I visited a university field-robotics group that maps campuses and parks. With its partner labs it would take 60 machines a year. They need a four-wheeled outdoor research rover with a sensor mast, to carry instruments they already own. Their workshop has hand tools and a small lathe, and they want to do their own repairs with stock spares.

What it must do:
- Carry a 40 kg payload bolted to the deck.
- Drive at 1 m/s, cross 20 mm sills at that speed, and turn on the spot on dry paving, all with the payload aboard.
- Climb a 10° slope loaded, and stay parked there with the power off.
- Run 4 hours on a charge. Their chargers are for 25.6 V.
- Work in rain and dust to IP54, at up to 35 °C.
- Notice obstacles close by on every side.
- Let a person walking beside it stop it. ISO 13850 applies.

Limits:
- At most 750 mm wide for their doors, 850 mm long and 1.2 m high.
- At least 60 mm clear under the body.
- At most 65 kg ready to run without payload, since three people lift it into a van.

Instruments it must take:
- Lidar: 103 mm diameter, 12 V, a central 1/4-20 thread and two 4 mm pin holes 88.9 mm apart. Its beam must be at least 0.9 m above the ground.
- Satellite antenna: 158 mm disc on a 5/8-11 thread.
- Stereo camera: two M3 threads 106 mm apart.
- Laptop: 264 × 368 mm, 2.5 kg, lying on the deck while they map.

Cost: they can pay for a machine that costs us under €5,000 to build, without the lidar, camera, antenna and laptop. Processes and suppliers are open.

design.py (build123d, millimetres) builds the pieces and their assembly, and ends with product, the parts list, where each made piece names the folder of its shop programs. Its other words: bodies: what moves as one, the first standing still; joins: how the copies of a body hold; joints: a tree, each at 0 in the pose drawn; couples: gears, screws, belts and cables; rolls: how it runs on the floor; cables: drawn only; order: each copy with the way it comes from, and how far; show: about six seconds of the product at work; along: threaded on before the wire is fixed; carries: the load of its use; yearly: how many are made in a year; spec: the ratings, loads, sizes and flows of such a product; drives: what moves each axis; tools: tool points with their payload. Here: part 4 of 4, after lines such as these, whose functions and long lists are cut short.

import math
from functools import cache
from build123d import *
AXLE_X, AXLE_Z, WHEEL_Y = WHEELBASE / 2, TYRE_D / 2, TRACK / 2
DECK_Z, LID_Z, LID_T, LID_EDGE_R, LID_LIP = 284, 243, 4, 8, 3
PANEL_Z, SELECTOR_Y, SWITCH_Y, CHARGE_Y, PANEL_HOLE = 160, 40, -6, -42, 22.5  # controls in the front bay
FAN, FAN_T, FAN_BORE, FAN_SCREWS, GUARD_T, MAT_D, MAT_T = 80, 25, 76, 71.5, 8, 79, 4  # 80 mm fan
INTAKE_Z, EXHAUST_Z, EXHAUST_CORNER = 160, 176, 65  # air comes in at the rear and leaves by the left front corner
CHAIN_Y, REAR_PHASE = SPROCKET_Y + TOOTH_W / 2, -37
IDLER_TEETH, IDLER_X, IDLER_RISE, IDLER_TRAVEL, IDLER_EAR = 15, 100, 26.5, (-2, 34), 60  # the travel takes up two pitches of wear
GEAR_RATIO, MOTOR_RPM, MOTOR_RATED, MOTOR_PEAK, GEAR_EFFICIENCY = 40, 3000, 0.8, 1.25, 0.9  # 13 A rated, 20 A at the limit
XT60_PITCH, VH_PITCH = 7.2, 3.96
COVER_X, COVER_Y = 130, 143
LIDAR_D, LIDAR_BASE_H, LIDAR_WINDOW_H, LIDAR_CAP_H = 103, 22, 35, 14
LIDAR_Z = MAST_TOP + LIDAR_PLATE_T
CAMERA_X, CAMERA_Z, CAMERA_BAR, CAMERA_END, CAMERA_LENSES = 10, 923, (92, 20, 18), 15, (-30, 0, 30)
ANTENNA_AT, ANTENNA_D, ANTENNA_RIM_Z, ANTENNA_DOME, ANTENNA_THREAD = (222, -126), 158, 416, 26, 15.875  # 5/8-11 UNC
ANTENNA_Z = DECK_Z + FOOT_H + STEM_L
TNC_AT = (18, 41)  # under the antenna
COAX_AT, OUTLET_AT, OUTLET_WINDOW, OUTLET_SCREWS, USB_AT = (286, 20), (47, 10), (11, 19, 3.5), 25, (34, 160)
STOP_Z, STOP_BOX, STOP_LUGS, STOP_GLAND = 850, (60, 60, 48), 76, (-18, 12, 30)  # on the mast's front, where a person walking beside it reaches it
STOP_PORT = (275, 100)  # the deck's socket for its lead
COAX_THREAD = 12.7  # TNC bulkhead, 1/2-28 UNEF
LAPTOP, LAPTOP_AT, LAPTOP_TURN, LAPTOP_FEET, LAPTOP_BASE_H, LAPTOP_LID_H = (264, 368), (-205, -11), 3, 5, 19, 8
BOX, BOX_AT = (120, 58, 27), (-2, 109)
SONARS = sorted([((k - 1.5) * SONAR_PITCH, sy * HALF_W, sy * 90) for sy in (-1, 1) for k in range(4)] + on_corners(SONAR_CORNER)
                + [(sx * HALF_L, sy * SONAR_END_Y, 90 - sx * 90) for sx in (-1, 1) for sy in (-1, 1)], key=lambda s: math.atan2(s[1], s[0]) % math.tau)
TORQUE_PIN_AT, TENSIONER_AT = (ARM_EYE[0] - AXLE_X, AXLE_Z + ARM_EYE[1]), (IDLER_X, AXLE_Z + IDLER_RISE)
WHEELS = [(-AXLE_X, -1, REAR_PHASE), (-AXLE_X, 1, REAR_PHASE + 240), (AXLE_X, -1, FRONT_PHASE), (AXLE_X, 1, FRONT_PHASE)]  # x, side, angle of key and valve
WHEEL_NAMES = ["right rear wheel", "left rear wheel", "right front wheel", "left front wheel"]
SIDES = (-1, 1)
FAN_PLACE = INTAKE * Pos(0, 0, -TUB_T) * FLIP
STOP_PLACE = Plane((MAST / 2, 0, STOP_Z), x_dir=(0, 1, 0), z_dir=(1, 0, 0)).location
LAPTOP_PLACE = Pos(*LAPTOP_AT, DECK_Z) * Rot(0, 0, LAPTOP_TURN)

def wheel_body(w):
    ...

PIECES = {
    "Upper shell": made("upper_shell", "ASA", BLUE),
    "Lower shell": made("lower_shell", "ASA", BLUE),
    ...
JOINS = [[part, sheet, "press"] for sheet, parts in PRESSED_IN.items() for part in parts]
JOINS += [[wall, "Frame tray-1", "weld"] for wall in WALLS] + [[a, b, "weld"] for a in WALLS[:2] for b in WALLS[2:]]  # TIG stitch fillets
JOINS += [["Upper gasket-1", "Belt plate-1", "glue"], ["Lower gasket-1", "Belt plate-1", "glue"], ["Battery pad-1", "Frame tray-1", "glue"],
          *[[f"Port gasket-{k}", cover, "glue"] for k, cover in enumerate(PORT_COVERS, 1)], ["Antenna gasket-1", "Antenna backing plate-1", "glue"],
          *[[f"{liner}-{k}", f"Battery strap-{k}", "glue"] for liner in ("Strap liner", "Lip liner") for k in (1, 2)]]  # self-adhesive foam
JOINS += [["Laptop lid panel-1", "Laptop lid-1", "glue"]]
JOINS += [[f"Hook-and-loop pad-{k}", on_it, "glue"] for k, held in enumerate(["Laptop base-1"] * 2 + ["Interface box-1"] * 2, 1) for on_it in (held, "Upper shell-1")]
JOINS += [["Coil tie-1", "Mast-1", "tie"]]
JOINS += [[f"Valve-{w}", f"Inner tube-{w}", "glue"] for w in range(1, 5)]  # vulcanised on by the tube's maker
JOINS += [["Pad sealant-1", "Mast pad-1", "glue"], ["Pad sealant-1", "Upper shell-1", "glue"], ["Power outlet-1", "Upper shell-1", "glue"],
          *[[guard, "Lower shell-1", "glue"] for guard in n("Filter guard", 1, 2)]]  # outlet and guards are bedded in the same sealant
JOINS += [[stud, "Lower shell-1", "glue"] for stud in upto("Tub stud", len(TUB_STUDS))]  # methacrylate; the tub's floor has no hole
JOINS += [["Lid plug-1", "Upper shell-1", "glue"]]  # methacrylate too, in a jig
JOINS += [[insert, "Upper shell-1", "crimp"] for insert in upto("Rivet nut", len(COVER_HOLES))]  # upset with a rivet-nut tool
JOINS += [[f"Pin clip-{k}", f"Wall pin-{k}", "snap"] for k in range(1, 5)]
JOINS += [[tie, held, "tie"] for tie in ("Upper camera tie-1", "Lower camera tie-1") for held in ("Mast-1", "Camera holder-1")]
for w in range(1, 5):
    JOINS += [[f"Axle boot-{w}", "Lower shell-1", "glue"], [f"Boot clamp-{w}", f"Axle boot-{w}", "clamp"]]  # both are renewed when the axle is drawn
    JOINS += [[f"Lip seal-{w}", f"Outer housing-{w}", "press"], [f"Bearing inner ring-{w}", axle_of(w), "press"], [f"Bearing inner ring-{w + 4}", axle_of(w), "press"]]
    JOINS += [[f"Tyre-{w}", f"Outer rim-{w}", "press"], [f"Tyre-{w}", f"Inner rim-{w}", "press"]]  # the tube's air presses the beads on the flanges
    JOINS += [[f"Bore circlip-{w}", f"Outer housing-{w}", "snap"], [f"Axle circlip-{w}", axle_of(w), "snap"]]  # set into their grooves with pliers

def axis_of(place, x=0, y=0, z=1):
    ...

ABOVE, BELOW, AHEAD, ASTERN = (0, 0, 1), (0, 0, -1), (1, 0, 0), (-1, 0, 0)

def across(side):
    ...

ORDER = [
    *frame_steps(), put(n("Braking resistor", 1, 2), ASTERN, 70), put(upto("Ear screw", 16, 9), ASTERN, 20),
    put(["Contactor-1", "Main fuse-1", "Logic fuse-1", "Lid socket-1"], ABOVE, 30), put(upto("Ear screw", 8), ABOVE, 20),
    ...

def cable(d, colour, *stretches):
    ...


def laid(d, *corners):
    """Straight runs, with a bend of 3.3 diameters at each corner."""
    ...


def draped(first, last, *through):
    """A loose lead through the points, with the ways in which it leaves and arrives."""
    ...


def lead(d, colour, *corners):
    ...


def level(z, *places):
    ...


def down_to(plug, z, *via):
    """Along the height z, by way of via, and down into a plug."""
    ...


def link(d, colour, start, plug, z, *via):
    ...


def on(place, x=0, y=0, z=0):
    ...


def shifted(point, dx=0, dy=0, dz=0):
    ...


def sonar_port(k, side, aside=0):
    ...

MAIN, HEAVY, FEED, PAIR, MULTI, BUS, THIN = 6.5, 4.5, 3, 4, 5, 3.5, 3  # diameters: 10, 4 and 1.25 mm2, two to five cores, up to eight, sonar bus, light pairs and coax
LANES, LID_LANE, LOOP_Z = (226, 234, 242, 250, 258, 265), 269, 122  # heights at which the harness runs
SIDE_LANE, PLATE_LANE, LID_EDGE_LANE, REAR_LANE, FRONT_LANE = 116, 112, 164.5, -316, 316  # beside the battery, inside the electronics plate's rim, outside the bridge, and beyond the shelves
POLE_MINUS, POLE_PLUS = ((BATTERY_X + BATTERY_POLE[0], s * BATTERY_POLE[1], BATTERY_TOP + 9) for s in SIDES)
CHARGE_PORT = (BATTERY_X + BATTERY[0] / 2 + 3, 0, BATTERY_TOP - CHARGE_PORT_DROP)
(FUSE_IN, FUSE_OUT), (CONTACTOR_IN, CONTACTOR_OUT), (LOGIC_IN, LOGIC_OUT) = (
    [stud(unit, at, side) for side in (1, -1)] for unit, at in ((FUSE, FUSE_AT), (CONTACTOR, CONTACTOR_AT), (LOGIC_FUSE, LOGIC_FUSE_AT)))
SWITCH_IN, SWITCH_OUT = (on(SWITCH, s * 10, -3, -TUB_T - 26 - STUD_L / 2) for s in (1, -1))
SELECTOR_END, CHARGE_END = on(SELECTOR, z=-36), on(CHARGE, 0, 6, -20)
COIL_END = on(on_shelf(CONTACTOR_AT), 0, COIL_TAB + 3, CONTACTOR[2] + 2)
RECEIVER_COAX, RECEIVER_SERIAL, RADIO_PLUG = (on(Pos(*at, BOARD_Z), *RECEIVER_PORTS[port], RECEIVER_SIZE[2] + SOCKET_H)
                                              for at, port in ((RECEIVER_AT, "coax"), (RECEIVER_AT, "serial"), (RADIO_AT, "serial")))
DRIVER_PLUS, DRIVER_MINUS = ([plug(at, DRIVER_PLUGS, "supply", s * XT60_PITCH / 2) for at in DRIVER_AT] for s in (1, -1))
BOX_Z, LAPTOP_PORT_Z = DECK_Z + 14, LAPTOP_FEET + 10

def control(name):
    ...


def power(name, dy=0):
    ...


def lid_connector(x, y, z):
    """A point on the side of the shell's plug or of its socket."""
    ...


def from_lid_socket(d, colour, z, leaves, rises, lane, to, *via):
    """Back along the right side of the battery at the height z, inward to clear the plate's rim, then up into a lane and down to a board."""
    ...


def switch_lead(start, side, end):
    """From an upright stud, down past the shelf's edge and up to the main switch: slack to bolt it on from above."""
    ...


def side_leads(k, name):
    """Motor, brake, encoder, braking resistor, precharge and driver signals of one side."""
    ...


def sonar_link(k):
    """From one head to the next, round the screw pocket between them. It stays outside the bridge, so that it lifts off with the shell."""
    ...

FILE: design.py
# Rails
#   Battery, 25.6 V, 29 A rated and 43 A for seconds: pack with its own protection > 40 A fuse > main switch, in 10 mm2; the charge socket has its own two-core lead to the pack's charge port.
#   Drive, 25.6 V, 2 x 20 A peak: main switch > contactor > both drivers, in 4 mm2 on XT60 plugs, with a return from each to the pack.
#   Logic, 25.6 V, 3 A: contactor's inlet stud > 4 mm2 > 7.5 A fuse at the tap > 1.25 mm2 on a VH plug > power board with its 5 A fuse, and a return.
#   Run, 25.6 V, 1 A: power board > lid connector > deck socket > stop button > radio stop receiver > brake release switch. It alone feeds the contactor's coil, the precharge and both brakes,
#     so a stop, a lost radio signal or a lifted shell cuts the motors and sets the brakes whatever the controller does; only the handset resets it.
#   12 V, 3 A: power board > lid connector > deck outlet > interface box > lidar (0.7 A).
#   5 V, 3 A: power board > controller, which makes 3.3 V and feeds the encoders, the ultrasonic heads and the receiver (0.8 A in all). The laptop has its own battery.
# Loads and inputs
#   Right and left motor, 13 A rated, held to 20 A driving and braking by the shunts of both legs: H-bridge of driver 1 and 2, two 4 mm2 leads each.
#   Right and left braking resistor, 6.4 A: the chopper of the same driver, which cuts in by itself at 30 V, a two-core lead each.
#   Right and left brake, 0.35 A, on without current: the power board's brake outputs, a two-core lead each. Turned to push, the brake release switch (four cores) lifts them with the drives cut,
#     by way of a relay on the power board that picks up only at drive and holds itself while the run line is live.
#   Contactor's coil, 0.17 A: the power board's coil output, two cores. It closes once 33 ohm have charged the drivers, by a two-core lead to each that also brings back
#     the drive rail's voltage; if that stays up after a stop, the contact has welded and the controller refuses to start.
#   Right and left encoder with the winding's thermistor: the controller, a five-core lead each. Each driver takes its gate signals and returns its current and temperature by eight cores.
#   Fan, 0.13 A: the power board, two cores. Radio stop receiver: the power board, three cores. Power board and controller: seven cores.
#   Sixteen ultrasonic heads: the controller's RS-485 port, one four-core chain by the lid connector.
#   Antenna: coax by the bulkhead socket and the lid connector to the receiver, and that by a serial lead to the controller.
#   Lidar, with its own motor driver: its lead to the interface box, then Ethernet to the laptop. Camera: USB to the laptop. Controller: USB by the lid connector and the deck's socket.
#   The controller's USB and RS-485 lines each have a TVS array at their plug.
# A cable is drawn to its pad or stud; plugs, ring lugs with their boots and the ties that lace the harness to the frame and the shell are left off
CABLES = [
    # On the frame
    lead(MAIN, "red", shifted(POLE_PLUS, 3), shifted(POLE_PLUS, 53), shifted(FUSE_IN, -28), shifted(FUSE_IN, -3)),
    switch_lead(FUSE_OUT, 1, SWITCH_IN), switch_lead(CONTACTOR_IN, -1, SWITCH_OUT),
    lead(HEAVY, "red", shifted(CONTACTOR_OUT, -2.6, -1.5, -2), shifted(CONTACTOR_OUT, -20, -12, -2), *down_to(DRIVER_PLUS[0], LANES[3], (238, -63), (205, -15))),
    lead(HEAVY, "red", shifted(CONTACTOR_OUT, -3, 0, 2.5), shifted(CONTACTOR_OUT, -18, -2, 2.5), *down_to(DRIVER_PLUS[1], LANES[3], (243, -53), (215, 5), (90, 93))),
    lead(HEAVY, "black", shifted(POLE_MINUS, -3), shifted(POLE_MINUS, -20), *down_to(DRIVER_MINUS[0], LANES[4], (135, -35), (70, -15))),
    lead(HEAVY, "black", shifted(POLE_MINUS, 0, 3, 2), shifted(POLE_MINUS, 0, 13, 2), *down_to(DRIVER_MINUS[1], LANES[4], (180, -22), (80, 93))),
    lead(HEAVY, "red", shifted(CONTACTOR_IN, 0, 3, 1), *level(LANES[0], (282, -5), (298, 15), (298, 70)), shifted(LOGIC_IN, 0, -17), shifted(LOGIC_IN, 0, -2)),
    lead(FEED, "red", shifted(LOGIC_OUT, -2), *level(LOGIC_OUT[2], (250, SIDE_LANE), (-35, SIDE_LANE)), *down_to(power("supply", VH_PITCH / 2), LANES[0], (-56, 98))),
    lead(FEED, "black", shifted(POLE_MINUS, 0, -3), *level(POLE_MINUS[2], (185, -68), (100, -66)), *down_to(power("supply", -VH_PITCH / 2), LANES[2], (60, 10), (-40, 25), (-40, 70))),
    lead(MULTI, "black", CHARGE_END, *level(CHARGE_PORT[2], CHARGE_END, (FRONT_LANE, 0)), CHARGE_PORT),
    lead(MULTI, "yellow", SELECTOR_END, *level(SELECTOR_END[2], (280, SELECTOR_Y), (280, 134)), *level(222, (272, 134), (235, SIDE_LANE), (-40, SIDE_LANE)),
         *down_to(power("selector"), LANES[1], (-66, 112))),
    lead(PAIR, "yellow", COIL_END, shifted(COIL_END, -14), *level(230, (251, -SIDE_LANE), (-50, -SIDE_LANE)), *down_to(power("coil"), LANES[3], (-74, -95), (-74, 0))),
    *side_leads(0, "right"), *side_leads(1, "left"),
    link(MULTI, "grey", power("control"), control("supply"), LANES[1]), link(PAIR, "yellow", power("radio"), RADIO_PLUG, LANES[3]),
    link(BUS, "grey", control("receiver"), RECEIVER_SERIAL, LANES[3]),
    lead(THIN, "black", power("fan"), *level(LANES[2], power("fan"), (-270, 100), (REAR_LANE + 2, 25)), (REAR_LANE + 2, 25, INTAKE_Z + 36), on(FAN_PLACE, -25, -36, FAN_T)),
    from_lid_socket(PAIR, "yellow", 224.5, -62, (-83, -95), LANES[3], power("stop"), (-83, -20)),
    from_lid_socket(HEAVY, "black", 219.5, -75, (-98, -92), LANES[3], power("payload"), (-98, -10)),
    from_lid_socket(HEAVY, "black", 214, -88, (-110, -PLATE_LANE), LANES[1], control("usb")),
    from_lid_socket(BUS, "grey", 209, -140, (-165, -112), LANES[1], control("sonar")),
    from_lid_socket(THIN, "black", 204.5, -190, (-225, -110), LANES[3], RECEIVER_COAX),

    # Under the shell, to its plug; these lie outside the bridge or in its slot, and lift off with the shell
    lead(PAIR, "yellow", (STOP_PORT[0] - 6, STOP_PORT[1], 264), (255, STOP_PORT[1], 264), *level(LID_LANE, (236, 85), (236, -58), (276, -62)), lid_connector(-5, 12, LID_LANE)),
    lead(HEAVY, "black", (OUTLET_AT[0], OUTLET_AT[1] - 9, DECK_Z - 10.5), (OUTLET_AT[0], -LID_EDGE_LANE, LID_LANE), *level(252, (80, -LID_EDGE_LANE), (190, -LID_EDGE_LANE)),
         lid_connector(-35, -5, 258), lid_connector(-11, -5, 258)),
    lead(HEAVY, "black", (*USB_AT, DECK_Z - 22), *level(247, USB_AT, (70, LID_EDGE_LANE), (185, LID_EDGE_LANE)), *level(LID_LANE, (215, 125), (215, -60)),
         lid_connector(-32, 6, LID_LANE), lid_connector(-11, 6, LID_LANE)),
    lead(THIN, "black", *level(LID_Z - 7, (COAX_AT[0], COAX_AT[1] - COAX_THREAD / 2), (COAX_AT[0], -65)), lid_connector(5, 29, 256), lid_connector(5, 12, 256)),
    lead(BUS, "grey", sonar_port(15, 1), sonar_port(15, 1, 13), *level(sonar_port(15, 1)[2], (305, -52), lid_connector(24, 6, 0), lid_connector(11, 6, 0))),
    *[sonar_link(k) for k in range(len(SONARS) - 1)],
    # The antenna's coax.
    cable(THIN, "black", laid(THIN, (*COAX_AT, 295), (*COAX_AT, 335), (ANTENNA_AT[0] + TNC_AT[0], ANTENNA_AT[1] + TNC_AT[1], 378),
                              (ANTENNA_AT[0] + TNC_AT[0], ANTENNA_AT[1] + TNC_AT[1], ANTENNA_Z))),
    # The controller's USB lead arcs over the interface box.
    lead(HEAVY, "black", (*USB_AT, DECK_Z + 25), (*USB_AT, 336), (-22, 122, 338), (-46, 60, 322), on(LAPTOP_PLACE, LAPTOP[0] / 2 + 28, 46, LAPTOP_PORT_Z),
         on(LAPTOP_PLACE, LAPTOP[0] / 2, 46, LAPTOP_PORT_Z)),
    # The camera's lead runs down in the mast's far slot.
    lead(PAIR, "black", (-28, 29.5, CAMERA_Z - CAMERA_BAR[1] / 2), (-28, 29.5, 890), (0, 32, 860), (0, 15, 830), (0, 15, 400), (0, 34, 365), (-34, 30, 335),
         on(LAPTOP_PLACE, LAPTOP[0] / 2 + 26, 18, LAPTOP_PORT_Z), on(LAPTOP_PLACE, LAPTOP[0] / 2, 18, LAPTOP_PORT_Z)),
    # The stop button's lead runs down in the mast's front slot, and along the deck to its socket.
    lead(PAIR, "yellow", on(STOP_PLACE, STOP_GLAND[0], -STOP_BOX[1] / 2 - STOP_GLAND[1], STOP_GLAND[2]), (50, -18, 796), (34, 0, 782), (15, 0, 758), (15, 0, 400), (34, 0, 365),
         (75, 50, 300), (112, 71, 287), (195, 88, 287), (238, 95, 332), (*STOP_PORT, 336), (*STOP_PORT, DECK_Z + 25)),
    # The lidar's lead, with its spare length coiled and tied to the mast.
    cable(5.5, "black", draped(ASTERN, ASTERN, (-LIDAR_D / 2 - 8, 0, LIDAR_Z + LIDAR_BASE_H / 2), (-84, 0, 988), (-74, 5, 927), (-64, 10, 882), (-47, 20, 846), (-20, 34, 818),
                               (12, 34, 790), (31, 18, 764), (39, -4, 728), (30, -25, 692), (22, -28, 640), (25, -28, 590), (15, -28, 564), (-5, -28, 557), (-24, -28, 568),
                               (-29, -29, 601), (-24, -30, 640), (-13, -33, 668), (21, -35, 697), (56, -34, 722), (76, -34, 714), (82, -34, 691), (64, -35, 668), (28, -37, 655),
                               (6, -36, 638), (-9, -35, 608), (-3, -35, 578), (20, -36, 570), (41, -37, 585), (34, -41, 640), (20, -44, 670), (31, -43, 704), (57, -42, 708),
                               (71, -42, 686), (58, -44, 658), (26, -49, 638), (18, -47, 597), (31, -38, 558), (66, -4, 531), (105, 40, 477), (120, 70, 434), (114, 104, 385),
                               (140, 150, 338), (153, 140, 304), (144, 105, 289), (113, 86, 288), (82, 100, 292), (BOX_AT[0] + BOX[0] / 2, BOX_AT[1], BOX_Z))),
    # Ethernet, from the laptop's far edge to the interface box.
    cable(MULTI, "black", draped(axis_of(LAPTOP_PLACE, 0, 1, 0), across(-1), on(LAPTOP_PLACE, -28, LAPTOP[1] / 2, LAPTOP_PORT_Z), (-241, 197, 317), (-219, 200, 352),
                                 (-168, 200, 367), (-122, 198, 349), (-96, 194, 316), (-66, 182, 298), (-44, BOX_AT[1] + BOX[1] / 2, BOX_Z))),
    # The payload's 12 V, from the outlet to the interface box; its spare length hangs over the near edge.
    cable(PAIR, "black", draped(ABOVE, across(1), (*OUTLET_AT, DECK_Z + 11), (45, -5, 315), (36, -45, 300), (12, -78, 289), (0, -115, 291), (-2, -154, 292), (-12, -190, 291),
                                (-27, -209, 277), (-52, -211, 250), (-90, -211, 238), (-152, -211, 247), (-185, -211, 254), (-195, -211, 276), (-175, -211, 294), (-132, -209, 290),
                                (-89, -206, 286), (-56, -192, 291), (-42, -135, 288), (-28, -84, 287), (-40, -40, 287), (-40, 10, 287), (-36, 48, 290),
                                (-36, BOX_AT[1] - BOX[1] / 2, BOX_Z))),
]

WHEEL_RATED, WHEEL_PEAK = (math.floor(torque * GEAR_RATIO * GEAR_EFFICIENCY) for torque in (MOTOR_RATED, MOTOR_PEAK))  # a spin on dry paving with the payload takes 27 N m a side
WHEEL_SPEED = MOTOR_RPM * 6 // GEAR_RATIO  # 1 m/s
SIDE_NAMES = ("right", "left")

product = {
    "name": "Four-wheel skid-steer outdoor research rover",
    "yearly": 60,
    "pieces": PIECES,
    "bodies": {"chassis": ["Frame tray-1"], **{name: wheel_body(w) for w, name in enumerate(WHEEL_NAMES, 1)},
               **{f"{side} tensioner": [f"Idler sprocket-{k}"] for k, side in enumerate(SIDE_NAMES, 1)}, "lidar rotor": ["Lidar rotor-1"]},
    "joins": JOINS,
    "joints": [*[{"name": name, "type": "hinge", "on": "chassis", "moves": name, "at": [x, side * WHEEL_Y, AXLE_Z], "axis": [0, 1, 0]} for name, (x, side, _) in zip(WHEEL_NAMES, WHEELS)],
               *[{"name": f"{name} tensioner", "type": "hinge", "on": "chassis", "moves": f"{name} tensioner", "at": [IDLER_X, side * CHAIN_Y, TENSIONER_AT[1]], "axis": [0, 1, 0]}
                 for name, side in zip(SIDE_NAMES, SIDES)],
               {"name": "lidar scan", "type": "hinge", "on": "chassis", "moves": "lidar rotor", "at": [0, 0, LIDAR_Z + LIDAR_BASE_H], "axis": [0, 0, 1]}],
    "couples": [*[{"follows": f"{side} front wheel", "drive": f"{side} rear wheel", "between": [f"Sprocket-{k + 2}", f"Sprocket-{k}"], "belt": f"Chain-{k}"} for k, side in enumerate(SIDE_NAMES, 1)],
                *[{"follows": f"{side} tensioner", "drive": f"{side} rear wheel", "between": [f"Idler sprocket-{k}", f"Sprocket-{k}"], "belt": f"Chain-{k}"}
                  for k, side in enumerate(SIDE_NAMES, 1)]],
    "drives": [*[{"joint": f"{side} rear wheel", "by": [f"Gearmotor-{k}", f"Gearmotor output-{k}"], "rated": WHEEL_RATED, "peak": WHEEL_PEAK, "speed": WHEEL_SPEED, "brake": True}
                 for k, side in enumerate(SIDE_NAMES, 1)],
               {"joint": "lidar scan", "by": ["Lidar base-1", "Lidar rotor-1"], "rated": 0.01, "peak": 0.03, "speed": 3600}],
    "rolls": {"along": [1, 0, 0], "wheels": [[name, f"Tyre-{w}"] for w, name in enumerate(WHEEL_NAMES, 1)]},
    "cables": CABLES,
    "order": ORDER,
    "tools": [{"on": "Deck bridge-1", "at": [COVER_X / 2, 0, DECK_Z], "payload_kg": 40}],  # there is no tool: the payload is bolted to the four corner nuts of the bridge
    "carries": [{"on": ["Deck bridge-1"], "newtons": 400}],
    "show": [{"move": {"roll": 700, "lidar scan": 1080}, "seconds": 3}, {"move": {"roll": 0, "lidar scan": 2160}, "seconds": 3}],
    "spec": {"grams": 50000, "volts": 25.6, "ip": 54, "run_hours": 4, "size": [733, 640, 1064],
             "loads": [{"joint": f"{side} rear wheel", "newton_metres": WHEEL_PEAK} for side in SIDE_NAMES]},
}
